A brand that sells garden machines online needs an all-wheel-drive robot lawn mower for owners of sloping, uneven lawns with tall-growing grass. They don't want to bury a boundary wire or walk behind a machine. It must find its own way, turn on the spot without tearing the turf, and go back to its dock to charge.

It travels to the customer by parcel carrier in one carton, and a damaged machine comes back the same way. Whatever wears or takes knocks should therefore be replaceable at home with hand tools, from a posted spare, without opening anything watertight. It lives outdoors all season in sun, rain, mud and clippings, and is hosed down. The cutting height is set from a phone.

The existing dock has two sprung contacts, 44 mm apart and 178 mm above the ground, giving 25.4 V at up to 1.8 A.

The maker has its own assembly hall, toolroom, machining and press shop, and regular suppliers of castings, forgings, mouldings, extrusions, tube, springs, rubber, motors, gears and circuit boards.

| Target | Value |
|---|---|
| Volume | 60,000 a year |
| Length × width × height | at most 650 × 480 × 350 mm |
| Mass, ready to mow | at most 17 kg |
| Slope | 70 % |
| Travel speed | at least 0.5 m/s |
| Cutting width | at least 180 mm |
| Cutting height | 65 to 90 mm |
| Run time | 2.75 h at 48 W mean power |
| Uneven ground | all wheels driving with 20 mm between left and right |
| Obstacle contact | sensed at a steady push of 30 N or less |
| Blades after stop or lift | at rest within 2 s |
| Sealing | IP56 |
| Safety | IEC 60335-2-107 |

---

**1. What the slope and the ground ask**

I assume 15 kg, so 147 N. A 70 % slope is 35°, which pulls back with 84 N; rolling resistance of a tenth adds 12 N. On wheels of 85 mm radius that is 96 × 0.085 = 8.2 N m, or 2.0 N m each if four wheels share it. If one axle goes light, the other pair needs 4.1 N m each. I ask for 3.5 N m continuous and 7 N m peak at every wheel. For structure, the case is the whole 147 N on one wheel.

**2. A high body on small wheels**

With the blades at 102 mm, the shield over them reaches 128.5 mm, so the body's floor lies at 133 mm and the axle beams at 153 mm. Wheels centred at beam height would be 306 mm across; with the 354 mm wheelbase the mower would be 660 mm long, over the limit. Instead, 170 mm wheels hang on uprights that drop 68 mm from the beams.

**3. Turning without tearing turf**

- Four plain tyres: turning about the rear axle, the front pair scrubs sideways along 1.1 m of turf in each half turn.
- Steered front wheels: at this track and wheelbase they must swing 64°, and the body would have to make room.
- Chosen: wheels driven at different speeds, with free rollers round the front ones. Each front wheel has two rows of eight, staggered by 22.5°. A 39 mm roller covers about 24°, so one always touches the ground.

**4. Drive inside the wheel**

A motor in the body would need a gear train down each upright. A hub motor needs only a lead. Direct drive fails: at 0.09 N m/A, 3.5 N m takes 39 A, and 0.38 ohm turns that into 575 W of heat. A bought 24:1 planetary reducer, 88 % efficient, brings it to 1.85 A and 1.3 W. The reducer is rated 8 N m against the 7 N m peak. At 65 rpm the motor asks 15.4 V of a 21.6 V pack.

The die-cast shell turns on 6001 and 6002 bearings, 55.5 mm apart on either side of the wheel's middle; they carry the wheel without help from the reducer. With the whole 147 N on one row of rollers, 18 mm off the middle, the outer one sees 131 N; on a rear tyre, 84 N of side thrust at the ground gives 84 × 85 / 55.5 = 129 N more. That is little for bearings with static ratings above 2 kN. The fixed stainless shaft is hollow for the lead. Its flats and nut bear on an aluminium holder, which spreads their load over the glass-filled nylon upright.

**5. Keeping four wheels down**

With rigid axles, a 20 mm difference lifts a wheel and its drive is lost. The front beam therefore rocks 4° each way on an 8 mm pin: 2 × 170.5 × tan 4° = 24 mm between the wheels. Acetal shoes take thrust and twist off the pin. Two springs of about 7 N steady the axle. When the mower is lifted, the pin sinks 4 mm in its slots and a magnet leaves its switch, so the suspension is also the lift sensor.

Both beams are the same A380 casting, an open channel into which the leads are laid. Peak thrust of 82 N acts 153 mm below it and twists it with 12.6 N m. Sides of 3.8 mm then see about 90 MPa in shear at the lead's window, close to A380's yield in shear, and the wheel's load bends them as well. They must grow thicker there before release, and the peak case is still to be tested. A closed tube would be stiffer, but finished leads would have to be threaded through it.

**6. Cutting and its height**

A rigid steel bar of 200 × 40 × 2.5 mm holds about 23 J at 2,800 rpm. One swinging razor blade of 2.5 g holds under 1 J and folds back when it hits something. Six hang on a nylon disc and cut 200 mm. The direct motor gives 0.3 N m, 88 W.

Motor, disc and shield ride on two rods, driven by a Tr8×2 screw. Its 5° lead angle locks by friction. The 46 mm travel takes 17 s at 2.7 mm/s. One rod runs in a bush and the other in an open fork, so their spacing can't jam the lift. A rubber bellows closes the opening.

**7. Keeping water out, and letting hands in**

A PC-ABS tub and an ASA upper housing close on a sponge cord squeezed by 30 %. Fourteen screws enter from below, each on a bonded seal. White covers outside carry the looks and no seal. The main cover's six screws enter from above into blind bosses; from below they would be out of reach inside the sealed housing. Battery, blades, wheels, bumper, side guards and main cover come off from outside.

The stop button and the removable security key work through the wall by magnets, so neither needs a sealed shaft. Two separate circuits must both see button up and key in before the drives get power.

The bumper has four springs of 0.43 N/mm, compressed 10.8 mm at rest and 14.3 mm at full travel: 19 to 25 N.

**8. Power, guidance and leads**

The dock's 25.4 V suits lithium-ion cells six in series. Twelve 18650 cells of 3.5 Ah, in six pairs, give 21.6 V × 7.0 Ah = 151 Wh; 6.1 Ah would give 132 Wh, which 48 W empties in just the 2.75 h asked. Two cameras and a satellite antenna replace the wire. One main board, two drive boards, a keypad board and a vision board do the work. Each 4.4 mm wheel lead runs through the shaft, a connector in the upright, the beam and a pleated boot. The cutter's lead hangs in a loop that follows the lift.

**Making, at 60,000 a year**

- Housings, covers, uprights, disc and shield: injection moulded, mostly with 2.5 mm walls (tub 2.8) and drafted sides. ASA where most sun falls, glass-filled nylon where loads do; the tub's PC-ABS and the wheels' nylon see sun too, and need UV-stabilised grades.
- Beams, towers, holders, motor shells and covers, camera base: die-cast A380, machined only at fits, seal grooves, holes and threads.
- Clamps, lift plate, lift bridge: stamped galvanised steel. Blades: stamped, hardened and ground.
- Shafts, guide rods, cutter hub: turned.
- Boots, bellows, tyres, rollers: moulded EPDM.
- Bought: battery, motors, reducers, bearings, seals, cameras, antennas, lead screw, standard fasteners.

**Assembly**

1. Fit sockets, vent, contacts and modem to the tub; then both beams.
2. Build each hub motor on the bench, tighten its nut in the holder, and fix it in its upright.
3. Fit boots, uprights and springs.
4. Fit boards, bellows, lift and cutter motor.
5. Complete the upper housing, plug in its looped leads, and close it.
6. From below: hub, shield, disc with blades, battery, hatch.
7. Bumper, guards, wheel treads, dishes and caps; last, the security key.

**Check against the brief**

- Volume: to be tested in the pilot run; moulding, die-casting and stamping suit 60,000 a year.
- Size: met as drawn, 583 × 430 × 312 mm; the contact rail asked for below has 67 mm of length and 50 mm of width left.
- Mass: 15 kg as drawn; to be weighed again with brakes, larger pack and contact rail, which have 2 kg left.
- Slope: to be tested uphill. Shared drive is within rating; one pair alone, the front one when the mower backs up, needs 4.1 N m each, above continuous and below peak. Grip needs a friction coefficient of at least 0.7. Missed straight across the slope: the front rollers give no side grip, so the rear tyres must hold 84 N with about half of 120 N on them, a coefficient of 1.4. On the steepest lawns the mower must work up and down. At 0.7 it holds only on 0.7 / 2 = 35 %, and on less while the wheels also keep the nose from swinging downhill. The controller bars crossings and turns from a lower limit, still to be found on wet grass. Will the buyer accept this, or pay for steered front wheels?
- Speed: met, 0.58 m/s.
- Cutting width and height: met, 200 mm and 56 to 102 mm.
- Run time: to be tested. 151 / 48 = 3.15 h with a new pack, but one aged to 132 / 151 = 87 % has no reserve left, and the brakes' current comes on top, so the pack must grow further, and its bay with it.
- Uneven ground: met, 24 mm.
- Contact: met for a central push on the bumper, 25 N at full travel. Missed at the sides and tail, which have no contact switch. A sprung rail with switches must run round sides and tail outside the wheels, unscrew to free the treads, and leave a gap for the dock; the size limits allow it.
- Blade stop and IEC 60335-2-107: missed for a lifted tail, which moves no switch yet; the rest is to be tested.
- Parcel: open. Above 100 Wh a lithium pack travels as full dangerous goods, which the carrier must accept; a damaged one can't come back as an ordinary parcel, and needs approved packing and a route of its own.
- IP56 and carton handling: to be tested. The longest gap between housing screws, 143 mm beside the nose, is where I would look for a leak first.
- Dock: met, contacts 44 mm apart at 178 mm.
- Finding its way and its dock, sparing the turf, height by phone: not shown. Cameras, antenna, modem and lift are drawn; the software must be written, and the rear tyres, which twist as they roll in a turn, tried on turf.
- Home repair: met for blades, wheel treads, bumper, guards and main cover. Missed in part for the battery, whose hatch has a gasket that must seal again, and missed for the nose cover and the rear deck, whose screws are inside the sealed housing, for the camera's visor, which is bonded on, and for the cutter's shield, whose screws also hold the bellows' seal. Nose cover and deck need outside screws, and outside plugs for the lamp and rain sensor on them; the keys, whose seals the deck presses down, need a frame that stays when it comes off. The visor's clips must snap in instead of being bonded; the bellows needs its own ring, the battery a sealed case and plug instead of the gasket. Missed too for axle boots, spring towers, charging contacts and camera window, which can't be changed without opening a sealed housing: the boots need a second seal behind them, towers and contact tips outside screws, the window a removable pane in front.

Two risks must go. There is no mechanical parking brake. Shorted windings only slow a turning wheel; friction and the motors' cogging should hold the mower on about 14° and let it creep on steeper ground, an estimate still to be tested. Each hub motor needs a spring-applied brake, at least 84 × 17 / 15 × 0.085 / 2 = 4.0 N m at the wheel, as two may have to hold the full 17 kg allowed; it takes room and current. On a steep climb the front axle may hang as if lifted. Judging by unloaded rear motors there would leave the blades turning under a nose lifted by hand, so the axle's switch always stops the cutter, and above 15° the mower cuts only on the way down, nose first; it backs up with its blades at rest, as no camera looks behind. A lifted tail doesn't move that switch: the rear axle needs one too, and whether it stays quiet nose down on 70 % is to be tested.

The model that follows has none of what is still asked for here; brakes, thicker beam sides, rear lift switch, slope limit and contact switches hold up its release.

design.py (build123d, millimetres) builds the pieces and their assembly, and ends with product, the parts list, where each made piece names the folder of its shop programs. Its other words: bodies: what moves as one, the first standing still; joins: how the copies of a body hold; joints: a tree, each at 0 in the pose drawn; stops: copies that meet at the end of a range; couples: gears, screws, belts and cables; rolls: how it runs on the floor; springs: their two ends; cables: drawn only; order: each copy with the way it comes from, and how far; show: about six seconds of the product at work; along: threaded on before the wire is fixed; yearly: how many are made in a year; spec: the ratings, loads, sizes and flows of such a product; drives: what moves each axis; tools: tool points with their payload; unit: two parts of one bought reducer or screw. Part 1 of 4:

FILE: design.py
"""All-wheel-drive robot lawn mower, high-cut version. +x is its left side, the nose points to -y."""
import math
from functools import cache

from build123d import *


# ---------------------------------------------------------------- axes
WHEEL_R, HALF_TRACK, FRONT_Y, REAR_Y = 85, 170.5, -170, 184
BEAM_Z, ROCK = 153, 4  # height of both axle beams; the front one rocks so many degrees each way
AXLE_DROP = 4  # the front axle sinks so far when the mower is lifted
CUTTER_Y, CUT_R, CUT_LOW, CUT_HIGH = -10, 100, 56, 102
CUT_Z = 86
BUMPER_Y, BUMPER_Z, BUMPER_TRAVEL = -284, 127.5, 3.5
STOP_TRAVEL = 4

# ---------------------------------------------------------------- mouldings
WALL, TUB_WALL, DRAFT, LEAST_DRAFT = 2.5, 2.8, 0.75, 0.55
BLEND, TUB_BLEND, LIP_BLEND = WALL / 2, TUB_WALL / 2, 0.8  # radii of inside corners: between walls, and where a rib, rim or lip leaves less room
SHUT_OFF, GATE_ROOM = 4, 0.6  # lean of faces on which a mould's halves shut; room for what is left of a gate
FIXING = {2.2: (5.2, 1.7, 2.6), 2.9: (6.2, 2.3, 3.3), 3.5: (7.4, 2.7, 4), 4.2: (8.6, 3.3, 4.6)}  # tapping screw: boss, pilot hole, clearance hole

# ---------------------------------------------------------------- body
# Side profiles are (y, z); plans are the left half, (x, y, corner radius), from nose to tail.
SEAM = [(-340, 157), (-265, 157), (-192, 170), (-95, 184), (-80, 182), (-35, 170), (3, 166), (140, 209), (310, 209)]
BAND = [(-340, 153), (-265, 153), (-192, 166), (-95, 180), (-80, 178), (-35, 166), (-8, 163), (-4.5, 151), (140, 196), (310, 196)]
COVER_EDGE = [(-340, 198), (-78, 198), (-35, 185), (0, 184), (135, 220), (200, 226), (310, 226)]
SEAM_PLAN = [(46, -305, 20), (65, -93, 20), (201, -42, 26), (195, 149, 20), (79, 203, 14), (71, 250, 16)]
SKIRT_PLAN = [(56, -130, 0), *SEAM_PLAN[1:]]  # starts inside the nose
TUB_PLAN = [(47.5, -266, 9), (63.2, -91.6, 22), (199, -40.6, 24), (197.8, -8, 4), (194, -3, 4), (191, 87, 7), (132, 100, 15), (100, 160, 10), (56, 160, 2), (56, 242, 12)]
COVER_PLAN = [(45, -89, 8), (197, -35, 24), (191, 141, 18), (76, 197, 12), (68, 246, 14)]
COVER_LEAN = (28, 28, 28, 12, 15, 22)
NOSE_PLAN = [(46, -305, 20), (66.5, -76, 60), (66.5, -10, 9)]
NOSE_LEAN = (36, 2, 6.5, 6)
CROWN_X, CROWN_Y = (0, 55, 110, 165, 220), range(-120, 301, 70)
CROWN = [(222, 214, 194, 172, 148), (255, 245, 220, 198, 172), (273, 266, 246, 219, 184), (278, 273, 258, 232, 196), (279, 272, 260, 238, 208), (279, 272, 256, 228, 196), (277, 269, 248, 212, 174)]
SPINE_Y, SPINE, SPINE_CAMBER = range(-320, 1, 40), (152, 180, 198, 213, 227, 242, 254, 263, 270), 16  # the camber falls so far at 80 from the middle
FACET_AT, FACET_SLOPE = (0, -79, 199), 46  # the steep facet of the cover beside the camera pedestal
SKIRT_H, LEDGE_BEND, COVER_GAP, SEAM_GAP, COVER_BLEND = 6, 8, 6.5, 0.4, 6
DECK_PLAN = [(42, 57, 12), (60, 98, 6), (52, 114, 4), (68, 150, 40), (73, 192, 4), (110, 226, 2), (110, 280, 2)]
NOTCH_PLAN = [(66.8, -130, 0), (66.8, -9.4, 9.6)]
FLOOR_Z, NOSE_FLOOR_Z, HUMP_Z = 133, 107, 136  # underside of the tub
TROUGH = [(-340, NOSE_FLOOR_Z), (-150, NOSE_FLOOR_Z), (-122, FLOOR_Z), (310, FLOOR_Z)]
RIB_X, RIB_OUT, RIB_TOP = (76, 98, 123, 148, 172), 13, 161
RIM, GROOVE = 4.3, (1, 3.2, 1.4)  # seal groove: from, to, depth
COLLAR_X, WINDOW = 63, (25, 24.9)  # collars for the axle boots; the beam stops on the window's edge
LID_SCREWS = [(26, -226), (45, -84), (118, -42), (176, -12), (174, 70), (94, 138), (34, 222)]
COVER_SCREWS = [(104, -20), (160, 36), (128, 118)]
NOSE_SCREWS = [(18, -252), (22, -182)]
LID_BOSS, COVER_BOSS, SCREW_WELL = 20, 12, 8.4
LID_CUP = [(3.85, 0), (6.3, 0), (6.2, 3), (5.3, 3)]  # (radius, z) of the cups on the end posts, which centre the upper housing
CHIMNEY_R, CHIMNEY_Z, CHIMNEY_SCREW_R = 50, 160, 53.5  # well of the cutter lift
BAY, BAY_Y, BAY_Z = (138, 46), 126.5, 206  # battery bay: size, middle, ceiling
HATCH_SCREWS, HATCH_GAP, BATTERY_GAP = [(77.5, BAY_Y + s * 14.5) for s in (-1, 1)], 2, 4
HATCH_RIBS, HATCH_RIB = (6, 27), (152, 2, 14)  # lengthwise, under the hatch: from its middle; size
BATTERY = (135.6, 43.6, 71)
SOCKET, SOCKET_AT = (5.2, 13.6), (63.5, BAY_Y)  # XT30 (2+2) in the ceiling of the bay
DRIVE_BOARD, DRIVE_AT, DRIVE_HOLES = (76, 104), (112, 26, 142), (33, 47)
RELAY_TAB = (15, 64)  # on a drive board's outer side
MAIN_BOARD, MAIN_AT, MAIN_HOLES = (0, 13, 120, 110), (0, 128, 214.6), [(-55, -16), (55, -16), (-55, 17), (55, 17), (0, 0)]
BOARD_T = 1.6
# plugs, from each board's middle, but on the main board from MAIN_AT
DRIVE_PLUGS = dict(near=(-29, -30), bus=(-29, -14), tool=(-29, 2), power=(-29, 18), far=(-29, 34))
MAIN_PLUGS = dict(battery=(30, 9), left_power=(50, -33), left_bus=(34, -35), right_power=(-50, -33), right_bus=(-34, -35), vision=(0, -35), lamp=(18, -35), bumper=(-18, -35),
                  keypad=(0, 14), antenna=(-18, 22), zero=(4, -26), lift=(-10, -26), charge=(0, 35), thermistor=(46, 23), rain=(0, 46), modem=(0, 58), aerial=(-22, 60))
KEYPAD_PLUG, VISION_PLUG = (-30, 8), (0, 6)
SADDLE_Y, SADDLE_SCREW_X, PIVOT_D, PIVOT_L, BEAM_HOLE_X = 15.8, 11, 8, 32, 28
PIVOT_PLAY, CAP_BRIDGE, MAGNET_SEAT = 0.2, (13.6, 11, 13.5), 1  # of the pin in its slots; the cap's width, underside and top; depth of the beam's magnet
SHOE_X, SHOE, SHOE_WALL, SHOE_GAP = (38, 49), (27.4, 36), 2.5, 0.2  # guide shoes on the front beam: from and to; width and height
CHEEK_X, CHEEK_T, CHEEK_TOP, CHEEK = 35.5, 2.4, 171, (21, 8)  # the tub's cheeks, between which the shoes slide; length at the wall and at the tip
CLAMP, CLAMP_Y = (14, 45, 3), 15.5  # clamp plates over the rear beam, and their screws from its middle
GUARD_SCREWS = [(160, -40), (160, 66)]
TONGUE_Y, TONGUE_SCREW_X = -246, (12, 30)
CONTACT_X, CONTACT_Z, CONTACT_L, CONTACT_HEAD = 22, 178, 12, [(4, 0), (4, 1.4), (3.2, 2.2), (0, 2.2)]  # charging contacts in the tail
BUMPER_LEAD_Z, BUMPER_PLUG = 130, (7, 6, 10, 13)  # diameter and length of the socket's nose, and of the plug
VENT_Z, AERIAL, AERIAL_Z, MODEM, MODEM_Y = 160, (70, 10, 0.6), 191, (40, 30, 10), 218  # in the tail
SMALL_SEAL, LARGE_SEAL = (3.6, 7.5, 1), (4.9, 8.6, 1)  # bonded seals M3 and M4, under all that passes a sealed wall
SEAL_T = SMALL_SEAL[2]

# ---------------------------------------------------------------- nose cover, fill light
NOSE_COVER_PLAN = [(42.5, -291.5, 14), (58.5, -185, 200), (59.5, -123, 4), (33, -116, 5), (29, -108, 3)]
NOSE_SKIN, LIP_PLAN, LIP_Z = 2.7, [(27, -306, 0), (27, -291, 2)], 164  # finger recess in the lip of the nose
HOOD_PLAN, HOOD_Z, HOOD_LEAN = [(28, -161, 5), (36, -96, 5)], (222, 248), (26, 15, 5)
BEZEL, BEZEL_Z, BEZEL_BACK = (43, 35, 15.5), 236.5, -137  # width below and above, height
LAMP_TRAY = [(25, -163, 4), (25, -123.5, 4)]
LAMP_TRAY_Z, LAMP_LEAD_Y = 220, -130

# ---------------------------------------------------------------- rear deck
TRAY_PLAN, TRAY_Z = [(59, 54, 6), (59, 150, 6), (80, 196, 4), (80, 275, 4)], 256
KEYPAD, KEYPAD_Y, KEYPAD_TOP = (110, 62.4), 77, 251  # the board hangs under the tray, inside the sealed housing
KEYPAD_SCREWS, KEYPAD_BOSS_Z, DECK_SCREWS = [(48, 62), (30, 101)], 261, [(20, 64), (44, 128), (38, 172), (14, 218)]
KEYS, KEY_D, KEY_SHOULDER, KEY_TOP = [(36, 75), (46, 93)], 12, 269.8, 275.8
KEY_FOOT, KEY_SQUEEZE, KEY_GAP, PLUNGER_D, SWITCH_H = 260.6, 0.4, 0.3, 5.6, 2.5  # the gap is from plunger to switch, with the skirt squeezed
LAMPS, LAMP_Y, LIGHT_PIPE, PIPE_Z, GLUE_GAP = (-9, -3, 3, 9), 65.5, (2, 12), (252.2, 264.6), 0.05  # one pipe in the tray, one in the deck
PIPE_COLLAR = (4.2, 5)  # diameter and height of the collars on the tray, in which the light pipes are glued
DECK_GROOVES = [([(60, 143, 0), (41, 216, 3)], 1.6), ([(55, 109, 0), (31, 148, 3)], 0.8)]  # plan and width; they run across behind the antenna and the button
STOP_PLAN, STOP_BEVEL, STOP_Y = [(20, 75, 3), (39, 109, 4), (22, 141, 4)], 56, 110
STOP_Z = (268.5, 270.5, 281, 287)  # flange's underside and top, shoulder, top
STOP_POST, TRAY_RIBS = (6.4, 3), (0, 5, 10)  # the hollow posts that end the travel, and the ribs under them
STOP_SENSOR, SENSOR_GAP, MAGNET, SMALL_MAGNET = (16, 106), 5.8, (6, 3), (4, 3)  # the gap is from magnet to board, button pressed
LOCK = (23, 17, 10.5)  # security key: width, depth, height
LOCK_Y, LOCK_Z = 82.5, 275.5
LOCK_STEM, LOCK_NECK, LOCK_RING = (4.4, 13.7), 2, (3, 1.5)  # diameter and length; length of the O-ring's seat; O-ring
LOCK_BORE = LOCK_RING[0] + 1.55 * LOCK_RING[1]
RAIN_AT, RAIN_Z, RAIN_PITCH = (53.5, 211), 270.2, 4.8  # two pins stand in each cup
RAIN_HEAD, RAIN_SHANK = [(1.7, 0), (1.7, 1), (1.4, 1.5), (1.3, 4.6), (1, 5), (0, 5)], [(0, -9), (0.9, -9), (1.2, -8.5), (1.2, 0)]  # (radius, z)
ANTENNA, ANTENNA_Y = (48, 48, 9), 190
DECK_GATE = (0, COVER_PLAN[-1][1] - 1.3, COVER_EDGE[-1][1] - 0.5)  # on a pad under the tail's edge
DECK_HOLE_Y, GROMMET, GROMMET_T = 149, (9, 12), 1.2  # grommet: hole and flange; the flange's thickness
ANTENNA_LEAD, RAIN_LEADS = (0, 2, 1.2), [(0.9, -2.3, 1), (2.4, -0.4, 1)]  # x, y and diameter in the deck's grommet
GRIP_ON_LEAD = 0.9  # a rubber bore over its lead's diameter

# ---------------------------------------------------------------- camera head
BASE_PLAN = [(29, -107.4, 2), (33, -115.3, 4), (55, -112, 10), (52, -17, 10)]
BASE_SCREWS = [(33, -104.5), (41, -30)]
NECK, NECK_Y, NECK_Z = (47, 54), -71.5, 264.5
FINS = [(29.5, -92), (34.5, -92), (42, -106), (47.5, -106)]  # x and front end
FIN_GAP, FIN_END, FIN_H, FIN_T, FIN_LEAN = (-53, -51), -39, 4.5, 2.6, (20, 1.5, 30)
GILL_X, GILL_BACK, GILL_LOW = (26, 44), range(8, 45, 4), -18.6  # cross ribs under the head's sides
HEAD_Y, HEAD_Z, HEAD_DEPTH, HEAD_WALL = -99, 284, 60, 2
HEAD_PLAN = [(25, -19.5, 50), (56, -12, 4), (59, -1, 12), (57, 9, 4), (25, 18, 70)]  # seen from the front, (x, height, radius)
LENS_X, LENS_UP, LENS_D, GLASS_T, LENS_HOLE = 44.5, -1, 15, 0.7, 12.8
HEAD_SCREW_X, HEAD_SCREW_BACK, HEAD_HOLE_BACK, HEAD_FLOOR = 14, 22, 42, 2.3
CAMERA_LEAD_Y, CAMERA_LEAD_Z = HEAD_Y + HEAD_HOLE_BACK, 253.5
VISION_BACK, VISION_SCREWS = 14, [(30, -8), (30, 7)]
CLIP = (14, 39, 56, 1)  # visor clips: from and to behind the face, seat, lower end; bonded in their seats instead of snapped
VISOR = [(-102, (0, 305.2), (24, 304.6), (42, 300.4), (61, 295)), (-58, (0, 311.7), (20, 311.7), (42, 302.5), (61, 295.3)), (-38, (0, 304), (20, 304), (40, 299.6), (57, 295))]
VISOR_T, VISOR_CORNER = 1.8, 7.5

# ---------------------------------------------------------------- bumper (z forward from the carrier's back)
BUMPER = [(10, 430, 49, 8), (18, 420, 45.6, 8), (26, 408, 39, 8), (30, 396, 30, 7)]  # z, width, height, corner radius
FACE_WALL, CARRIER_PLATE, NOTCH = 2.3, (4, 6.5), (85, 77, 18)
POST_X, SENSOR_X, MAGNET_Z = (60, 180), 140, 20
CELL_PITCH, CELL_TOP, BOX_H = 15.4, 15.5, 26
BOX_TOP, BOX_TAPER_X = 23, (70, 190)  # the carrier's spar is deepest in the middle
STEM, STEM_BACK, TONGUE = (76, 42), -18, (72, -50)

# ---------------------------------------------------------------- side guards, as (y, z), on the left side
GUARD_X, GUARD_DEPTH = 209, 6
GUARD = [(-69, 45, 7), (101, 46, 5), (101, 77, 3), (85, 82, 3), (83, 138, 4), (59, 141, 2.2), (55, 135, 3), (-23, 135, 3), (-31, 145, 2.2), (-65, 149, 6), (-77, 76, 20)]
GUARD_PANEL = [(-55, 51, 2), (94, 52, 3), (95, 72, 2), (-59, 70, 4)]
GUARD_RIDGE = [(-30, 73.5, 0), (99, 74, 0), (99, 76, 0), (84, 80, 0), (-30, 75, 0)]
GRIP, GRIP_AT, GRIP_DEPTH = (129, 45), (9, 109), 23
SHELF_X, STRAP_W, STRAP_T, GUSSET = 152, 14, 3.2, (2.2, 11)

# ---------------------------------------------------------------- suspension
TOWER_AT, TOWER_TILT = (93, -165, 213), 21
TOWER_PLAN = [(-56, -59, 1), (-40, -59, 2), (37, 3.5, 21), (-29, 39, 3), (-56, 39, 1)]
TOWER_WINDOW = [(-35, -38, 1), (-19.5, -13, 2), (-27, 22, 1.2)]
TOWER_PANELS = [[(-34, -50, 0), (-5, -25, 0), (-12, -18, 0), (-31, -41, 0)], [(-7, 22, 0), (-24, 32, 0), (-23, 26, 0), (-14, 18, 0)]]
TOWER_T, TOWER_SCREWS = 5.5, [(-49, -36), (-49, 22)]
TOWER_HOLE = 4.3  # drilled square to the slanted seat, so that the bonded seals cover it
DOME, KNOB, SLEEVE = (33, 16), (11, 25, 12), (32, 27, 28)  # diameter and height; width, length and height; outside, bore and depth
SPRING = dict(wire=1.4, outer=22, active_coils=8, free_length=88, fitted_length=76)  # 7 N each, so that the nose's weight keeps the axle's pin up in its cap
GUIDE_TOP, EYE_T, BUSH = -22, 4, (8.05, 10, 20)  # bush: bore, seat, length
BUSH_FIT = BUSH[1] + 0.06
SPRING_TOP, EYE_DOWN = 13, 75  # the spring's upper seat above the tower's plate, the seat's bolt below it
BEAM, BEAM_HALF, BEAM_WALL, BEAM_END, BEAM_SCREW_Y, BEAM_SCREW_UP = (21, 16), 97, 2.8, 6, 5.2, 3.5
BEAM_SIDE, BEAM_TAP = 3.8, (7.5, 9)  # the channel's sides, which the wheels' thrust twists; depth of thread and hole in its ends
PLUG_X, LEAD_D, LEAD_UP = (62, 67.5, 74.5), 4.4, 1  # the plug in the beam: start, end of its bore, end; a wheel's lead, above the beam's middle
COUPLER, COUPLER_AT = (8, 34), (82.5, 102)  # the sealed connector in a wheel's lead, inside the upright: size; x and z of its foot
UPRIGHT_X, UPRIGHT_W, UPRIGHT_TOP, UPRIGHT_FOOT = (73, 76, 112, 126), 27, 86, 15.5  # sleeve, inner face, outer face, shaft boss
NUT_SEAT_X, UPRIGHT_RIB_X, UPRIGHT_GRID = 105, (86, 100), (37, 51, 66)  # the grid's floor and its two ribs
HOLDER_D, HOLDER_TOP, HOLDER_SCREW, HOLDER_BOSS_X, HOLDER_PLAY = 19, 34, (6.5, 17), 118, 0.05  # the shaft's holder in the upright's foot
HOLDER_MOUTH = (12.9, 0.6)  # diameter and depth of the lead-in that clears the fillet under the shaft's shoulder
BOOT_CUFF, BOOT_PLEATS, BOOT_PLEAT_T, BOOT_WALL = (58.2, 30, 29.8), [(61, 41, 46), (65.2, 39, 44), (69.4, 36.6, 39)], 3.1, 1.1  # x, width, height
BOOT_LIP, TIE_X, TIE_T = 4, (58.5, 60.9), 1  # length of the cuff on the beam; the tie round the cuff on the collar

# ---------------------------------------------------------------- wheels (z outward from the wheel's middle)
ROLLERS, ROLLER_PITCH_R, ROLLER_L, ROW_Z = 8, 68.5, 39, 18
GROOVES, GROOVE_PITCH = 6, 5.2
ROLLER_PIN, CORE_D, CORE_FIN = (4, 50), 8, 21
HUB_R, HUB_WALL, HUB_GRIP_R, KEY_ANGLES = 48, 3, 43.1, (6.1, 16.4)
ROW_SCREW_R, ROW_SCREW_Z = 53.6, 9  # four screws hold the halves of a row together
WHEEL_TURN = {(1, FRONT_Y): 4, (-1, FRONT_Y): 18.5, (1, REAR_Y): 4, (-1, REAR_Y): 4}
TYRE_R, TYRE_Z, TYRE_SHOULDER, TREAD_Z, LUGS, LUG_TURN = 79, (-28, 40.5), 16, 6, 9, 2
LUG_FLANK, LUG_FOOT = [(66, 3), (80, 3.6), (86, 1.9)], [(74, 6), (78, 8), (82, 1.6)]  # half widths of a paddle and its foot, by radius
RIM_R, RIM_TOP = 73.4, 25
RING, CAP_R, CAP_TOP, CAP_SCREW_R, CAP_SCREW_TURN = (54, 60, 42.5), (28, 42), 41.5, 33.5, -4
DISH_Z, CAP_BOSS = (32.5, 35), (8.4, 6.2, 40.8)  # round each screw: outside, well, top
RING_GROOVE = 4  # radius of the shallow groove under the white ring
HUB_RING, HUB_RING_GAP = (97, 2), 1.45  # the O-ring that presses carriers or rim against the motor's flange
# hub motor
SHELL_R, SHELL_BORE, SHELL_Z, SHELL_RIB = 43.2, 80, (-36, 32.5), (43.6, 6.4)
STATOR_D, STACK, STATOR_SEAT, STATOR_TEETH, END_WINDING = 70, (-14, -6), 18, 18, 3.5
ROTOR_D, ROTOR_WEB, ROTOR_HUB = 78, (-1.5, 0), (24, -4)
RATIO, REDUCER_Z, REDUCER_FIT, SUN_D = 24, (1.5, 18.5), 0.08, 18  # two planetary stages, suns of 18 in a ring of 72; the last carrier stands still
CARRIER_SEAT, CARRIER_FLATS, CARRIER_Z = 14, 12.2, (11, 19.5)
SEAT_FLATS = CARRIER_FLATS - 0.06  # on the shaft: 0.1 of room in the carrier's hub
STATOR_FIT, BORE_GAP, BEARING_FIT = STATOR_SEAT + 0.04, 0.02, 0.02
OUTER_BEARING, INNER_BEARING, SHAFT_SEAL = (12, 28, 8), (15, 32, 9), (15, 24, 5)
OUTER_SEAT, INNER_SEAT = OUTER_BEARING[0] - 0.01, INNER_BEARING[0] - 0.01  # g6: the inner rings stand still, and slide under a wave washer
OUTER_RACE, INNER_RACE = (17.1, 17.3), (20.4, 20.6)
OUTER_BEARING_Z, SEAL_Z, COVER_Z = 20, -42.5, (-43, -39)
SHAFT_END, SHAFT_THREAD_Z, SHAFT_SHOULDER, SHAFT_NECK, SHAFT_FLATS, SHAFT_BORE, COLLAR_D = -75, -62.5, -44.5, 12, 10, 5.5, 21
ORING, ORING_Z = (77.5, 1.5), -33
HALL_BOARD, HALL_Z, HALL_PADS_R, HALL_PAD_STEP = (35, 69), -22.6, 24, 12

# ---------------------------------------------------------------- cutter and lift (z above the blades, but PLATE_Z above the floor)
BLADES, BLADE, BLADE_HOLE, BLADE_PIVOT, BLADE_BEVEL, BLADE_CORNER = 6, (36, 18, 0.6), 6.3, 12, 20, 0.4
PIVOT_R = round(math.sqrt(CUT_R**2 - (BLADE[1] / 2) ** 2) - (BLADE[0] - BLADE_PIVOT), 1)
DISC_R, DISC_Z, DISC_T, HUB_PILOT, HUB_SCREW_R = 83, (1, 10), 3, 14, 12
CUT_HUB = (34, 13, 18, 18, 27)  # flange, its underside and top, neck, its top
SHIELD_R, SHIELD_Z, CUP_Z = 106, 24.5, 28
CUP_R, MOTOR_SCREW_R = 34, 22
CUT_MOTOR, MOTOR_RING = (56, 62, 8), (50, 1.5)
ROD_AT, ROD_D, SCREW_AT, LEAD = (50, 42), 8, (0, 70), 2  # from the cutter's axis
FORK = (4.8, 12, 0.15)  # the fork on the right rod: its root and mouth from the rod's middle, and its splay
PLATE_Z, PLATE_T, BRIDGE_T = 161.5, 2, 1.5
SLEEVE_L = 22
ROD_L = SLEEVE_L + CUT_HIGH - CUT_LOW
GEARBOX, GEARBOX_HOLES = (46, 32, 22), [(-9, -9), (-9, 9), (24, -9), (24, 9)]
LIFT_SHAFT = (6, 10, 15)  # the gear motor's hollow output: bore, outside, length
JOURNAL_L, JOURNAL_PLAY, JOURNAL_TAP = 12.5, 0.03, 7  # the lead screw's end in it
ZERO_AT, ZERO_BOSS = (28, 54), (9.6, 2)  # the boss on the cup holds the zero switch's magnet close under the bridge: diameter and height


# ================================================================ shared geometry
LOW = (Align.CENTER, Align.CENTER, Align.MIN)
SIDES = (1, -1)
ALONG_Y = Plane((0, 0, 0), (1, 0, 0), (0, 1, 0)).location  # turns z to +y


def tan(degrees):
    return math.tan(math.radians(degrees))


def polar(r, degrees):
    return r * math.cos(math.radians(degrees)), r * math.sin(math.radians(degrees))


def both(points):
    """The points of the left side and their mirror images, anticlockwise."""
    return [*points, *((-p[0], *p[1:]) for p in reversed(points))]


def level(profile, y):
    """Height of a side profile at y."""
    (y0, z0), (y1, z1) = next(pair for pair in zip(profile, profile[1:]) if y <= pair[1][0])
    return z0 + (z1 - z0) * (y - y0) / (y1 - y0)


def outline(corners, z=0):
    """A closed wire through corners (x, y, radius), at height z."""
    points, ends = [Vector(x, y, z) for x, y, _ in corners], []
    for k, (p, (_, _, r)) in enumerate(zip(points, corners)):
        a, b = (points[k - 1] - p).normalized(), (points[(k + 1) % len(points)] - p).normalized()
        half = math.radians(a.get_angle(b)) / 2
        ends.append((p + a * (r / math.tan(half)), p + (a + b).normalized() * (r / math.sin(half) - r), p + b * (r / math.tan(half))))
    edges = []
    for arc, following in zip(ends, ends[1:] + ends[:1]):
        edges += [Edge.make_three_point_arc(*arc), Edge.make_line(arc[2], following[0])]
    return Wire(edges)


def walls(corners, z0, z1, lean=DRAFT, inset=0, foot=None):
    """A solid from z0 to z1 whose flat sides pass through the anticlockwise corners at the height foot (a number or a side profile),
    set in by inset. They lean inward going up: by one angle, or by (front, the left sides in turn, rear)."""
    leans = [*lean[1:], *lean[-2:0:-1], lean[0]] if isinstance(lean, tuple) else [lean] * len(corners)
    points = [Vector(x, y, level(foot, y) if isinstance(foot, list) else z0 if foot is None else foot) for x, y, _ in corners]
    planes = []
    for p, q, angle in zip(points, points[1:] + points[:1], leans):
        inward = Vector(p.Y - q.Y, q.X - p.X).normalized()
        normal = (inward * tan(angle) + Vector(0, 0, 1)).cross(q - p).normalized()
        planes.append((normal, normal.dot(p) + inset))

    low, high, rounds = [], [], {}
    for (m, c), (n, d), (_, _, r) in zip(planes[-1:] + planes, planes, corners):
        turn = m.X * n.Y - m.Y * n.X
        for ring, z in ((low, z0), (high, z1)):
            ring.append(Vector(((c - m.Z * z) * n.Y - (d - n.Z * z) * m.Y) / turn, ((d - n.Z * z) * m.X - (c - m.Z * z) * n.X) / turn, z))
        if r and (r := r - math.copysign(1, turn) * inset) > 0.3:
            rounds.setdefault(r, []).append((low[-1] + high[-1]) / 2)
    faces = [low[::-1], high, *([low[k - 1], low[k], high[k], high[k - 1]] for k in range(len(low)))]
    solid = Solid(Shell([Face(Wire.make_polygon(face)) for face in faces]))
    for r, middles in rounds.items():
        edges = [(edge.center(), edge) for edge in solid.edges()]
        solid = solid.fillet(r, [min(edges, key=lambda found: (found[0] - middle).length)[1] for middle in middles])
    return solid


def oblong(x, y, width, length, r=0):
    return [(x + u, y + v, r) for u, v in both([(width / 2, -length / 2), (width / 2, length / 2)])]


def block(x, y, width, length, root, tip, r=0, draft=DRAFT):
    """A drafted block that has its size at root and narrows toward tip."""
    return walls(oblong(x, y, width, length, r), min(root, tip), max(root, tip), math.copysign(draft, tip - root), foot=root)


def peg(x, y, d, root, tip, draft=DRAFT):
    """A drafted boss or core pin that is d across at its tip."""
    return Solid.make_cone(d / 2 + abs(tip - root) * tan(draft), d / 2, abs(tip - root), Plane((x, y, root), z_dir=(0, 0, tip - root)))


def pilot(x, y, screw, mouth, end):
    """The drafted hole for a tapping screw; it has its size where the screw grips."""
    return peg(x, y, FIXING[screw][1] - 2 * max(abs(end - mouth) - 5, 0) * tan(LEAST_DRAFT), mouth, end, LEAST_DRAFT)


def rod(x, y, d, start, end):
    return Solid.make_cylinder(d / 2, abs(end - start), Plane((x, y, min(start, end))))


def below(profile, rise=0, reach=300):
    """All that lies under a side profile, raised by rise."""
    points = [(-reach, y, z + rise) for y, z in profile]
    return Solid.extrude(Face(Wire.make_polygon([*points, (-reach, profile[-1][0], 0), (-reach, profile[0][0], 0)])), (2 * reach, 0, 0))


def slab(z0, z1, size=900):
    return Solid.make_box(size, size, z1 - z0, Plane((-size / 2, -size / 2, z0)))


def turned(profile):
    """A solid of revolution about Z through the points (radius, z)."""
    with BuildPart(mode=Mode.PRIVATE) as solid:
        with BuildSketch(Plane.XZ):
            Polygon(*profile, align=None)
        revolve(axis=Axis.Z)
    return solid.part.solid()


def punched(plan, holes, thickness):
    with BuildPart(mode=Mode.PRIVATE) as plate:
        with BuildSketch():
            add(Face(outline(plan)))
            for x, y, d in holes:
                with Locations((x, y)):
                    Circle(d / 2, mode=Mode.SUBTRACT)
        extrude(amount=thickness)
    return plate.part


def common(solid, *others):
    for other in others:
        solid = Compound(solid.intersect(other).solids())
    return solid


def notches(solid, way=1):
    """The sharp inside edges of a solid; with way = -1, those that it leaves in what it is cut from."""
    sides = {}
    for face in solid.faces():
        for edge in face.edges():
            sides.setdefault(edge, []).append((face.normal_at(edge @ 0.5), edge % 0.5))
    return ShapeList(edge for edge, met in sides.items() if len(met) == 2 and way * met[0][0].cross(met[1][0]).dot(met[0][1]) < -0.6)


def along(edges, profile, rise=0):
    """Those of the edges that lie in a side profile, raised by rise."""
    return edges.filter_by(lambda edge: all(abs(p.Z - level(profile, p.Y) - rise) < 0.3 for p in (edge @ 0, edge @ 0.5, edge @ 1)))


def rounded_end(solid, end, r):
    """A solid with the edges of its lowest (0) or highest (-1) face rounded."""
    return solid.fillet(r, solid.faces().sort_by(Axis.Z)[end].edges())


def pair(solid):
    return [solid, solid.mirror(Plane.YZ)]


@cache
def crown():
    """The top surface of the main cover and the rear deck."""
    rows = [[(x, y, z) for x, z in both(list(zip(CROWN_X, heights))[::-1])] for y, heights in zip(CROWN_Y, CROWN)]
    return Face.make_surface_from_array_of_points([row[:4] + row[5:] for row in rows], tol=1, min_deg=3, max_deg=6)


@cache
def spine():
    """The top surface of the nose cover and the camera base."""
    rows = [[(x, y, z - SPINE_CAMBER * (x / 80) ** 2) for x in range(-80, 81, 40)] for y, z in zip(SPINE_Y, SPINE)]
    return Face.make_surface_from_array_of_points(rows, tol=1, min_deg=3, max_deg=6)


def under(surface, drop=0):
    return Solid.extrude(surface.moved(Location((0, 0, -drop))), (0, 0, -160))


def height(surface, x, y):
    return round(surface.find_intersection_points(Axis((x, y, 0), (0, 0, 1)))[0][0].Z, 1)


# ================================================================ body
TOWER = Location(TOWER_AT, (TOWER_TILT, 0, 0))
CHIMNEY_SCREWS = [(x, CUTTER_Y + y) for x, y in (polar(CHIMNEY_SCREW_R, a) for a in range(0, 360, 60))]
DRIVE_SCREWS = both([(DRIVE_AT[0] + u * DRIVE_HOLES[0], DRIVE_AT[1] + v * DRIVE_HOLES[1]) for u in SIDES for v in SIDES])
MAIN_SCREWS = [(x, MAIN_AT[1] + y) for x, y in MAIN_HOLES]
CONTACT_Y, VENT_Y, AERIAL_Y = (TUB_PLAN[-1][1] - (SEAM[-1][1] - z) * tan(1) for z in (CONTACT_Z, VENT_Z, AERIAL_Z))
SADDLE_SCREWS = both([(SADDLE_SCREW_X, FRONT_Y + s * SADDLE_Y) for s in SIDES])
CLAMP_SCREWS = both([(BEAM_HOLE_X, REAR_Y + s * CLAMP_Y) for s in SIDES])
TONGUE_SCREWS = both([(x, TONGUE_Y) for x in TONGUE_SCREW_X])
RAIN_PINS = both([(RAIN_AT[0] + s * RAIN_PITCH / 2, RAIN_AT[1]) for s in (-1, 1)])
BEAM_LOW, BEAM_TOP = BEAM_Z - BEAM[1] / 2, BEAM_Z + BEAM[1] / 2


def roof(x, y):
    """Height of the upper housing's top."""
    if y > 200:
        return TRAY_Z
    return height(spine(), x, y) - NOSE_SKIN if abs(x) < 60 and y < 0 else height(crown(), x, y) - COVER_GAP


def post_top(x, y):
    """Where the tub's screw post meets the upper housing's boss."""
    return round(roof(x, y)) - LID_BOSS


def well_floor(x, y):
    """Where a cover's boss stands in its well in the upper housing."""
    return round(roof(x, y)) - COVER_BOSS


def base_seat(x, y):
    """Where the camera base stands on the upper housing."""
    return round(height(spine(), x, y)) - 5


def basin(t, blend=0):
    """The tub's outer shape, set in by t: the band, its lower edge rounded by blend where it is deep, and the trough that it overhangs."""
    with BuildPart(mode=Mode.PRIVATE) as body:
        add(walls(both(SEAM_PLAN), 140, 224, -1, t * RIM / TUB_WALL, SEAM).cut(below(BAND, t)))
        if blend:
            fillet([edge for edge in body.edges() if edge.bounding_box().max.Z < 220 and edge.bounding_box().min.Y > BAND[6][0] - 0.5], blend)
        add(walls(both(TUB_PLAN), 100, 225, -1, t, SEAM).cut(below(TROUGH, t)))
    return body.part


def tub_wells(t):
    """What is sunk into the tub from below, made wider and deeper by t: the pivot's pedestal, the battery bay and the screws' wells."""
    mouth = t / 2 - 0.5
    pedestal = block(0, FRONT_Y + 3, 34 + 2 * t, 52 + 2 * t, NOSE_FLOOR_Z + mouth, HUMP_Z - TUB_WALL + t, 4 + t, 2)
    bay = block(0, BAY_Y, BAY[0] + 2 * t, BAY[1] + 2 * t, FLOOR_Z + mouth, BAY_Z + t, 3 + t)
    wells = [rounded_end(pedestal, -1, TUB_BLEND).cut(below(TROUGH, mouth)), rounded_end(bay, -1, TUB_BLEND)]
    ends = [(x, y, level(TROUGH, y) + mouth, post_top(x, y) - TUB_WALL + t) for x, y in both(LID_SCREWS)]
    return wells + [walls(oblong(x, y, SCREW_WELL + 1.6 * t, SCREW_WELL + 1.6 * t, 3 + 0.8 * t), low, high, 0.6, foot=high) for x, y, low, high in ends]


def axle_windows(x0, x1):
    """The openings for both axle beams, from x0 to x1 on the left side."""
    return [Plane((0, y, BEAM_Z), (0, 1, 0), (1, 0, 0)).location * walls(oblong(0, 0, *WINDOW, 2), x0, x1, -DRAFT, foot=COLLAR_X) for y in (FRONT_Y, REAR_Y)]


def end_holes():
    """The hole for the bumper's socket, and those in the tail for the vent and the charging contacts."""
    along_y, tail = Plane.XZ.location, [(0, VENT_Z, GROMMET[0]), *((s * CONTACT_X, CONTACT_Z, 4.3) for s in SIDES)]
    return [along_y * rod(0, BUMPER_LEAD_Z, GROMMET[0], 259, 275), *(along_y * rod(*hole, -CONTACT_Y - 8, -CONTACT_Y + 6) for hole in tail)]


def front_rib(x):
    """One of the ribs on the tub's front wall."""
    (x0, y0, _), (x1, y1, _) = TUB_PLAN[1:3]
    y = y0 + (y1 - y0) * (x - x0) / (x1 - x0)
    side = [(y + 2.4, FLOOR_Z + 0.8), (y + 2.4, RIB_TOP + 2), (y - RIB_OUT, RIB_TOP - 19), (y - RIB_OUT, FLOOR_Z + 1.2)]
    blade = Solid.extrude(Face(Wire.make_polygon([(x - 5, *p) for p in side])), (10, 0, 0))
    return common(blade, Plane.XZ.location * block(x, FLOOR_Z + 15, 3, 60, -y - 3, -y + 20, 0, 1))


def rear_saddle(root):
    """The rib that takes the rear beam in its notch, and leads the wheels' torque into floor and battery bay."""
    start, end = BAY_Y + BAY[1] / 2 + 1.3, REAR_Y + 26
    rib = walls(oblong(BEAM_HOLE_X, (start + end) / 2, 2.4, end - start), root, BEAM_TOP, LEAST_DRAFT, foot=BEAM_TOP)
    return rib.cut(block(BEAM_HOLE_X, REAR_Y, 10, BEAM[0] + 0.4, BEAM_TOP + 1, BEAM_LOW))


def axle_cheeks():
    """Four hollow buttresses on the nose's walls; through the shoes they take the front axle's thrust and torque."""
    face, (length, neck) = FRONT_Y + SHOE[0] / 2 + SHOE_GAP, CHEEK
    plan = [(CHEEK_X, face, 0), (70, face, 0), (70, face + length, 0), (CHEEK_X + length - neck - 3, face + length, 4), (CHEEK_X, face + neck, 4)]
    cheek = walls(plan, NOSE_FLOOR_Z, CHEEK_TOP, LEAST_DRAFT, foot=BEAM_Z).cut(walls(plan, NOSE_FLOOR_Z, CHEEK_TOP, -LEAST_DRAFT, CHEEK_T, BEAM_Z))
    room = common(basin(TUB_WALL / 2), below(SEAM, -GROOVE[2] - 1))
    return [common(each, room) for left in (cheek, cheek.mirror(Plane.XZ.offset(-FRONT_Y))) for each in pair(left)]


def pivot_slot():
    """The front axle's pin rises and sinks in it."""
    d, low, reach = PIVOT_D + PIVOT_PLAY, BEAM_Z - AXLE_DROP + PIVOT_PLAY / 2, SADDLE_Y + 3
    return [Plane.XZ.location * rod(0, low, d, -FRONT_Y - reach, -FRONT_Y + reach), walls(oblong(0, FRONT_Y, d, 2 * reach), low, BEAM_Z + 1, -LEAST_DRAFT)]


def make_tub():
    """Lower housing: nose trough, cutter well, battery bay and tail."""
    inner_floor = FLOOR_Z + TUB_WALL - 1
    with BuildPart() as tub:
        add(basin(0))
        add(below(SEAM), mode=Mode.INTERSECT)
        for y in (FRONT_Y, REAR_Y):
            add(pair(Plane((0, y, BEAM_Z), (0, 1, 0), (1, 0, 0)).location * block(0, 0, 30.6, 30.4, 50, COLLAR_X, 4)))
        corners = notches(tub.part)  # under the band's deep part, and in the floor's step
        fillet(along(corners, BAND).filter_by_position(Axis.Y, BAND[7][0] + 0.1, BAND[-1][0]) + along(corners, TROUGH), TUB_BLEND)
        corners = notches(tub.part)  # round the rear collars, and under the nose's lip
        fillet(corners.filter_by_position(Axis.Y, REAR_Y - WINDOW[0], REAR_Y + WINDOW[0]) + along(corners, BAND).filter_by_position(Axis.Y, BAND[0][0], BAND[3][0]), LIP_BLEND)
        add(basin(TUB_WALL, TUB_BLEND), mode=Mode.SUBTRACT)
        add([*tub_wells(TUB_WALL), *axle_cheeks(), *pair(rear_saddle(inner_floor)), peg(0, CUTTER_Y, 2 * CHIMNEY_R, inner_floor, CHIMNEY_Z)])
        corners = notches(tub.part)  # on the floor and up the cheeks
        fillet(along(corners, TROUGH, TUB_WALL) + corners.filter_by(lambda edge: edge.length > 40 and abs((edge % 0.5).Z) > 0.99), TUB_BLEND)
        add(tub_wells(0), mode=Mode.SUBTRACT)
        groove = walls(both(SEAM_PLAN), 140, 224, -1, GROOVE[0], SEAM).cut(walls(both(SEAM_PLAN), 139, 225, -1, GROOVE[1], SEAM), below(SEAM, -GROOVE[2]))
        add(groove, mode=Mode.SUBTRACT)
        add([rib for x in RIB_X for rib in pair(front_rib(x))])
        # bosses and seats
        bosses = [peg(x, y, FIXING[3.5][0], inner_floor, PLATE_Z) for x, y in CHIMNEY_SCREWS]
        bosses += [peg(x, y, FIXING[2.9][0], inner_floor, DRIVE_AT[2]) for x, y in DRIVE_SCREWS]
        bosses += [peg(x, y, FIXING[2.9][0], BAY_Z + 1, MAIN_AT[2]) for x, y in MAIN_SCREWS]
        bosses += [peg(x, y, FIXING[3.5][0], inner_floor, FLOOR_Z + 14) for x, y in both(HATCH_SCREWS + GUARD_SCREWS)]
        bosses += [peg(x, y, FIXING[4.2][0], NOSE_FLOOR_Z + 1, NOSE_FLOOR_Z + 16) for x, y in TONGUE_SCREWS]
        bosses += [peg(s * BEAM_HOLE_X, REAR_Y, FIXING[4.2][0], inner_floor, BEAM_LOW) for s in SIDES]
        bosses += [peg(x, y, FIXING[4.2][0], inner_floor, BEAM_TOP) for x, y in CLAMP_SCREWS]
        bosses += [peg(x, y, FIXING[3.5][0], HUMP_Z - 1, BEAM_Z) for x, y in SADDLE_SCREWS]
        bosses += [block(0, FRONT_Y + s * (SADDLE_Y - 2), 2 * SADDLE_SCREW_X, 4.2, HUMP_Z - 1, BEAM_Z, 0, LEAST_DRAFT) for s in SIDES]
        bosses += [Pos(x, y, post_top(x, y)) * turned(LID_CUP) for x, y in both([LID_SCREWS[0], LID_SCREWS[-1]])]
        add(bosses)
        holes = [peg(0, CUTTER_Y, 2 * (CHIMNEY_R - WALL), FLOOR_Z - 1, CHIMNEY_Z + 3)]
        holes += [hole for x, y in CHIMNEY_SCREWS for hole in (pilot(x, y, 3.5, PLATE_Z, PLATE_Z - 18), peg(x, y, 3, FLOOR_Z, PLATE_Z - 18 - WALL))]
        holes += [pilot(x, y, 2.9, DRIVE_AT[2], FLOOR_Z + 1.8) for x, y in DRIVE_SCREWS]
        holes += [pilot(x, y, 2.9, MAIN_AT[2], BAY_Z + 1.6) for x, y in MAIN_SCREWS]
        holes += [pilot(x, y, 3.5, FLOOR_Z, FLOOR_Z + 12) for x, y in both(HATCH_SCREWS + GUARD_SCREWS)]
        holes += [pilot(x, y, 4.2, NOSE_FLOOR_Z, NOSE_FLOOR_Z + 14) for x, y in TONGUE_SCREWS]
        holes += [pilot(s * BEAM_HOLE_X, REAR_Y, 4.2, BEAM_LOW, FLOOR_Z + 1.2) for s in SIDES] + [pilot(x, y, 4.2, BEAM_TOP, FLOOR_Z + 1.2) for x, y in CLAMP_SCREWS]
        holes += [pilot(x, y, 3.5, BEAM_Z, HUMP_Z + 2) for x, y in SADDLE_SCREWS]
        holes += [rod(x, y, FIXING[3.5][2], post_top(x, y) - 4, post_top(x, y) + 1) for x, y in both(LID_SCREWS)]
        holes += [block(*SOCKET_AT, SOCKET[0] + 0.2, SOCKET[1] + 0.2, BAY_Z + 4, BAY_Z - 1, 1), *pivot_slot()]
        add(holes + end_holes() + [w for window in axle_windows(47, 70) for w in pair(window)], mode=Mode.SUBTRACT)
    return tub.part


def make_seal_cord():
    """Silicone sponge cord in the tub's groove, drawn before the upper housing squeezes it by 30 per cent."""
    with BuildPart() as cord:
        add(walls(both(SEAM_PLAN), 140, 224, -1, GROOVE[0] + 0.1, SEAM))
        add(below(SEAM, 0.6), mode=Mode.INTERSECT)
        add([walls(both(SEAM_PLAN), 139, 225, -1, GROOVE[1] - 0.1, SEAM), below(SEAM, -GROOVE[2])], mode=Mode.SUBTRACT)
    return cord.part


def skin(t):
    """The shape that main cover and rear deck share, set in by t."""
    facet = Plane(FACET_AT, (1, 0, 0), (0, -tan(FACET_SLOPE), 1)).offset(-t).location * slab(0, 200)
    return common(walls(both(COVER_PLAN), 155, 284, COVER_LEAN, t, COVER_EDGE), under(crown(), 1.1 * t)).cut(facet)


def ledge(t):
    """The upper housing's dome on the top of its skirt, set in by t; the ledge between them has round bends, and outside a round corner."""
    top = below(SEAM, SKIRT_H - t)
    bends = top.edges().filter_by(Axis.X).filter_by_position(Axis.Y, SEAM[4][0] - 1, SEAM[-2][0] + 1)
    body = top.fillet(LEDGE_BEND, bends).fuse(skin(COVER_GAP / 1.1 + t))
    return body if t else body.fillet(BLEND, notches(body))


def lid_body(t):
    """The upper housing's outer shape, set in by t."""
    with BuildPart(mode=Mode.PRIVATE) as body:
        add(common(walls(both(NOSE_PLAN), 150, 272, NOSE_LEAN, 1.1 * t, SEAM), under(spine(), NOSE_SKIN + 1.1 * t)))
        # the skirt stands on the tub's rim all round, and covers the seal cord
        add(common(walls(both(SKIRT_PLAN), 152, 285, 1, 1.5 * t, SEAM), ledge(t)))
        seat = common(TOWER * slab(-TOWER_T - t, 60, 300), walls([(x, y, 1.5) for x, y in ((35.4, -223), (78, -223), (78, -124), (35.4, -124))], 175, 260, -DRAFT, -t, 200))
        hollows = [*pair(seat), walls(both(TRAY_PLAN), TRAY_Z - t, 290, -3, -t, TRAY_Z), walls(both(LAMP_TRAY), LAMP_TRAY_Z - t, 260, -2, -t, LAMP_TRAY_Z),
                   walls(both(LIP_PLAN), LIP_Z - t, 185, -3, -t, LIP_Z)]
        hollows += [peg(x, y, 7.6 + 1.6 * t, roof(x, y) + 10, well_floor(x, y) - t, 1) for x, y in both(NOSE_SCREWS)]
        hollows += [peg(x, y, 10.2 + 1.6 * t, roof(x, y) + 10, well_floor(x, y) - t, 1) for x, y in both(COVER_SCREWS)]
        hollows += [peg(x, y, 10.2 + 1.6 * t, roof(x, y) + 10, base_seat(x, y) - t, 1) for x, y in both(BASE_SCREWS)]
        hollows += [peg(0, CAMERA_LEAD_Y, GROMMET[1] + 1 + 1.6 * t, NECK_Z, CAMERA_LEAD_Z - t, 1)]
        add(hollows, mode=Mode.SUBTRACT)
    return body.part


def tower_screws():
    """Where the towers' screws pass the inside of the upper housing."""
    return [Location((s * TOWER_AT[0], *TOWER_AT[1:]), (TOWER_TILT, 0, 0)) * Location((s * x, y, -TOWER_T - WALL), (180, 0, 0)) for s in SIDES for x, y in TOWER_SCREWS]


def lid_room():
    """The inside of the upper housing, with round corners and the ribs under the stop button."""
    with BuildPart(mode=Mode.PRIVATE) as room:
        add(lid_body(WALL))
        fillet(along(notches(room.part, -1), SEAM, SKIRT_H - WALL).filter_by_position(Axis.Y, SEAM[3][0], SEAM[-1][0]), BLEND)  # in the skirt
        corners = notches(room.part, -1).filter_by(lambda edge: edge.center().Z > level(SEAM, edge.center().Y) + 1)
        under_roof = corners.filter_by(GeomType.BSPLINE).filter_by(lambda edge: edge.length > 80)
        in_nose = corners.filter_by_position(Axis.Y, LIP_PLAN[1][1] + 5, LAMP_LEAD_Y + 10).filter_by(lambda edge: edge.length > 42)
        fillet(under_roof + in_nose, BLEND)
        fillet(notches(room.part, -1).filter_by_position(Axis.Y, LIP_PLAN[1][1], LIP_PLAN[1][1] + 5).filter_by_position(Axis.X, -1, 1), LIP_BLEND)  # behind the finger recess
        fillet(notches(room.part, -1).filter_by(Axis.X).filter_by_position(Axis.Z, TRAY_Z - WALL - 0.1, TRAY_Z).sort_by(Axis.Y)[-1], BLEND)  # round the tail
        add([block(0, STOP_Y + y, 170, 2.4, TRAY_Z + 19, TRAY_Z - 16.5) for y in TRAY_RIBS], mode=Mode.SUBTRACT)
        fillet(notches(room.part, -1).filter_by(Axis.X).filter_by_position(Axis.Y, STOP_Y - 2, STOP_Y + TRAY_RIBS[-1] + 2), LIP_BLEND)
    return room.part

def make_upper_housing(drilled_out=True):
    """The black lid of the sealed housing, with the nose, the camera's pedestal and the keypad's tray."""
    with BuildPart() as lid:
        add(lid_body(0))
        add([below(SEAM)], mode=Mode.SUBTRACT)
        round_pedestal = notches(lid.part).filter_by_position(Axis.Y, SEAM[4][0], NOSE_PLAN[-1][1]).filter_by(GeomType.CIRCLE, reverse=True)
        fillet(round_pedestal, LIP_BLEND)
        floors = notches(lid.part).filter_by(GeomType.LINE).filter_by(lambda edge: edge.length > 30 and abs((edge % 0.5).Z) < 0.4)
        fillet(floors.filter_by(lambda edge: edge.center().Y < LAMP_TRAY[1][1] + 1 or edge.center().Z > TRAY_Z - 1), BLEND)  # of the trays and seats
        # bosses
        bosses = [peg(x, y, FIXING[3.5][0], roof(x, y) + 3, post_top(x, y)) for x, y in both(LID_SCREWS)]
        bosses += [peg(x, y, FIXING[2.9][0], roof(x, y) + 3, base_seat(x, y) - 13) for x, y in both(BASE_SCREWS)]
        bosses += [peg(x, y, FIXING[2.9][0], roof(x, y) + 3, well_floor(x, y) - 13) for x, y in both(COVER_SCREWS)]
        bosses += [block(0, STOP_Y + TRAY_RIBS[1], 2.4, TRAY_RIBS[-1], TRAY_Z, TRAY_Z - 16)]
        bosses += [peg(x, y, FIXING[2.9][0], TRAY_Z, KEYPAD_TOP) for x, y in both(KEYPAD_SCREWS)]
        add(lid_room().cut(*bosses), mode=Mode.SUBTRACT)
        add([peg(x, y, FIXING[2.9][0], TRAY_Z - 1, KEYPAD_BOSS_Z) for x, y in both(KEYPAD_SCREWS)] + [peg(0, STOP_Y, STOP_POST[0], TRAY_Z - 1, STOP_Z[0] - STOP_TRAVEL)])
        add([peg(x, y, KEY_D + 4.4, TRAY_Z - 1, KEY_FOOT) for x, y in both(KEYS)])
        add([peg(x, LAMP_Y, PIPE_COLLAR[0], TRAY_Z - 1, TRAY_Z + PIPE_COLLAR[1]) for x in LAMPS])
        holes = [pilot(x, y, 3.5, post_top(x, y), post_top(x, y) + LID_BOSS - 4) for x, y in both(LID_SCREWS)]
        holes += [peg(x, y, FIXING[3.5][1] - 0.6, post_top(x, y), post_top(x, y) + 1.2, 35) for x, y in both(LID_SCREWS)]  # lead-ins
        holes += [pilot(x, y, 2.9, KEYPAD_TOP, KEYPAD_BOSS_Z - 1.8) for x, y in both(KEYPAD_SCREWS)]
        holes += [hole for x, y in both(KEYS) for hole in (peg(x, y, KEY_D, KEY_FOOT + 1, TRAY_Z), rod(x, y, PLUNGER_D + 1, TRAY_Z - 4, TRAY_Z + 1))]
        holes += [rod(x, LAMP_Y, LIGHT_PIPE[0] + GLUE_GAP, TRAY_Z - 4, TRAY_Z + PIPE_COLLAR[1]) for x in LAMPS]
        holes += [pilot(x, y, 2.9, base_seat(x, y) + 1, base_seat(x, y) - 11.3) for x, y in both(BASE_SCREWS)]
        holes += [pilot(x, y, 2.9, well_floor(x, y) + 1, well_floor(x, y) - 11.3) for x, y in both(COVER_SCREWS)]
        holes += [rod(x, y, FIXING[2.9][2], well_floor(x, y) - 4, well_floor(x, y) + 1) for x, y in both(NOSE_SCREWS)]
        holes += [rod(x, y, FIXING[2.9][2], TRAY_Z - 4, TRAY_Z + 1) for x, y in both(DECK_SCREWS)]
        if drilled_out:
            holes += [screw * rod(0, 0, TOWER_HOLE, -WALL - 1, 1) for screw in tower_screws()]
        holes += [rod(0, y, GROMMET[0], z - 4, z + 1) for y, z in ((DECK_HOLE_Y, TRAY_Z), (LAMP_LEAD_Y, LAMP_TRAY_Z), (CAMERA_LEAD_Y, CAMERA_LEAD_Z))]
        holes += [peg(0, STOP_Y, STOP_POST[1], STOP_Z[0], TRAY_Z)]
        add(holes, mode=Mode.SUBTRACT)
    return lid.part


def blended_skin(t):
    """The skin of main cover and rear deck with its round shoulder, set in by t."""
    with BuildPart(mode=Mode.PRIVATE) as body:
        add(skin(t))
        fillet(body.faces().filter_by(GeomType.BSPLINE).sort_by(SortBy.AREA)[-1].edges(), COVER_BLEND - t)
    return body.part


def skin_shell(screws, seat, boss=FIXING[2.9][0]):
    """Main cover and rear deck before they are parted, with screw bosses that end at seat(x, y)."""
    with BuildPart(mode=Mode.PRIVATE) as shell:
        add(blended_skin(0))
        room = blended_skin(WALL).cut(*(peg(x, y, boss, height(crown(), x, y) + 3, seat(x, y)) for x, y in screws))
        add([room, below(COVER_EDGE)], mode=Mode.SUBTRACT)
        add([pilot(x, y, 2.9, seat(x, y), height(crown(), x, y) - 3.2) for x, y in screws], mode=Mode.SUBTRACT)
    return shell.part


def make_main_cover():
    with BuildPart() as cover:
        add(skin_shell(both(COVER_SCREWS), well_floor, 9.2))
        # its screws enter from above, into blind bosses of the upper housing
        holes = [peg(x, y, 6.4, height(crown(), x, y) + 4, well_floor(x, y) + 3, 1) for x, y in both(COVER_SCREWS)]
        holes += [rod(x, y, FIXING[2.9][2], well_floor(x, y) - 1, well_floor(x, y) + 4) for x, y in both(COVER_SCREWS)]
        add(holes, mode=Mode.SUBTRACT)
        add(walls(both(DECK_PLAN), 200, 290, 0, -SEAM_GAP), mode=Mode.SUBTRACT)
        add(walls(both(NOTCH_PLAN), 170, 290, (0, *NOSE_LEAN[2:]), -SEAM_GAP, 182), mode=Mode.SUBTRACT)
    return cover.part


def deck_groove(plan, width):
    """A shallow line in the deck, which runs back along both sides of its plan and then across."""
    band = walls(both(plan), 265, 285, -2, foot=272).cut(walls(both(plan), 264, 286, 2, width, 272), block(0, plan[0][1], 140, 2 * width + 2, 260, 290))
    return band.cut(under(crown(), 0.6))


def stop_prism(z0, z1, lean, inset):
    """The stop button's plan, with the notch for the security key."""
    notch = walls(oblong(0, LOCK_Y - LOCK[1] / 2 - 3, LOCK[0] + 1.4, 2 * LOCK[1] + 7.4, 3), z0 - 1, z1 + 1, -lean, -inset, STOP_Z[1])
    return walls(both(STOP_PLAN), z0, z1, lean, inset, STOP_Z[1]).cut(notch)


def lock_seat(t):
    return block(0, LOCK_Y + 0.5, LOCK[0] + 1.4 + 2 * t, LOCK[1] + 1.4 + 2 * t, 285, LOCK_Z - t)


def make_rear_deck():
    """The grey deck, with the frame of the stop button and the seats of keys, lamps and rain pins."""
    socket_end = LOCK_Z - LOCK_STEM[1] - LOCK_NECK - 0.5
    with BuildPart() as deck:
        add(skin_shell(both(DECK_SCREWS), lambda x, y: TRAY_Z))
        add(walls(both(DECK_PLAN), 200, 290, 0), mode=Mode.INTERSECT)
        add(block(*DECK_GATE[:2], 8, 2, DECK_GATE[2] + 1, DECK_GATE[2]))
        add(common(stop_prism(STOP_Z[1], 282, -DRAFT, -2.6), under(crown(), 1)))
        add([peg(0, LOCK_Y, LOCK_BORE + 3.6, LOCK_Z, socket_end), block(0, LOCK_Y - 0.5, LOCK[0] + 4, LOCK[1] + 4, LOCK_Z + 0.6, LOCK_Z - 2)])
        add([boss for x, y in both([RAIN_AT]) for boss in (common(peg(x, y, 13, 280, RAIN_Z - 2.3), under(crown(), 1)), block(x, y, RAIN_PITCH + 6, 6, RAIN_Z - 2, RAIN_Z - 5.5, 2.6, 2))])
        add([common(peg(x, y, KEY_D + 3, 280, KEY_SHOULDER), under(crown(), 1)) for x, y in both(KEYS)])
        holes = [stop_prism(STOP_Z[1] - 1, 290, -DRAFT, -0.3), lock_seat(0)]
        holes += [peg(0, LOCK_Y, LOCK_BORE, LOCK_Z + 1, socket_end - 0.5, LEAST_DRAFT)]
        holes += [rod(x, y, KEY_D + 0.6, 268, 280) for x, y in both(KEYS)] + [rod(x, LAMP_Y, LIGHT_PIPE[0] + GLUE_GAP, 270, 280) for x in LAMPS]
        holes += [rod(x, y, 2 * RAIN_SHANK[-1][0] + 0.1, RAIN_Z - 6, RAIN_Z + 3) for x, y in RAIN_PINS] + [peg(x, y, 9, RAIN_Z + 6, RAIN_Z, 15) for x, y in both([RAIN_AT])]
        add(holes, mode=Mode.SUBTRACT)
        add([deck_groove(*groove) for groove in DECK_GROOVES], mode=Mode.SUBTRACT)
    return deck.part


def stop_body(t):
    bevel = walls(both(STOP_PLAN), STOP_Z[0] - 4, STOP_Z[3] + 1, STOP_BEVEL, t, STOP_Z[2])
    return common(stop_prism(STOP_Z[0] - t, STOP_Z[3] - t, DRAFT, t), bevel)


STOP_MAGNETS, STOP_MAGNET_Z = both([STOP_SENSOR]), KEYPAD_TOP + SENSOR_GAP + STOP_TRAVEL


def make_stop_button():
    """Its two magnets come down to the tray, over the Hall switches of the keypad board."""
    d, tall = MAGNET
    with BuildPart() as button:
        add(stop_body(0))
        add(stop_prism(STOP_Z[0], STOP_Z[1], 0, -2))
        room = stop_body(2).solid()
        add(room.fillet(1, [edge for edge in room.edges() if edge.bounding_box().min.Z > STOP_Z[2] - 2]), mode=Mode.SUBTRACT)
        # the post that ends the travel, and those of the magnets
        for x, y, across, foot in ((0, STOP_Y, STOP_POST[0], STOP_Z[0]), *((x, y, d + 2.4, STOP_MAGNET_Z) for x, y in STOP_MAGNETS)):
            add(peg(x, y, across, STOP_Z[3] - 1, foot))
            add(peg(x, y, across - 3.8, foot, STOP_Z[3] - 2, LEAST_DRAFT), mode=Mode.SUBTRACT)
        add([rod(x, y, d + 0.1, STOP_MAGNET_Z, STOP_MAGNET_Z + tall) for x, y in STOP_MAGNETS], mode=Mode.SUBTRACT)
    return button.part


def key_pocket():
    return Plane.XZ.location * block(0, 4.8, LOCK[0] - 6, 5.6, LOCK[1] / 2 + 1, 2.5 - LOCK[1] / 2, 1)
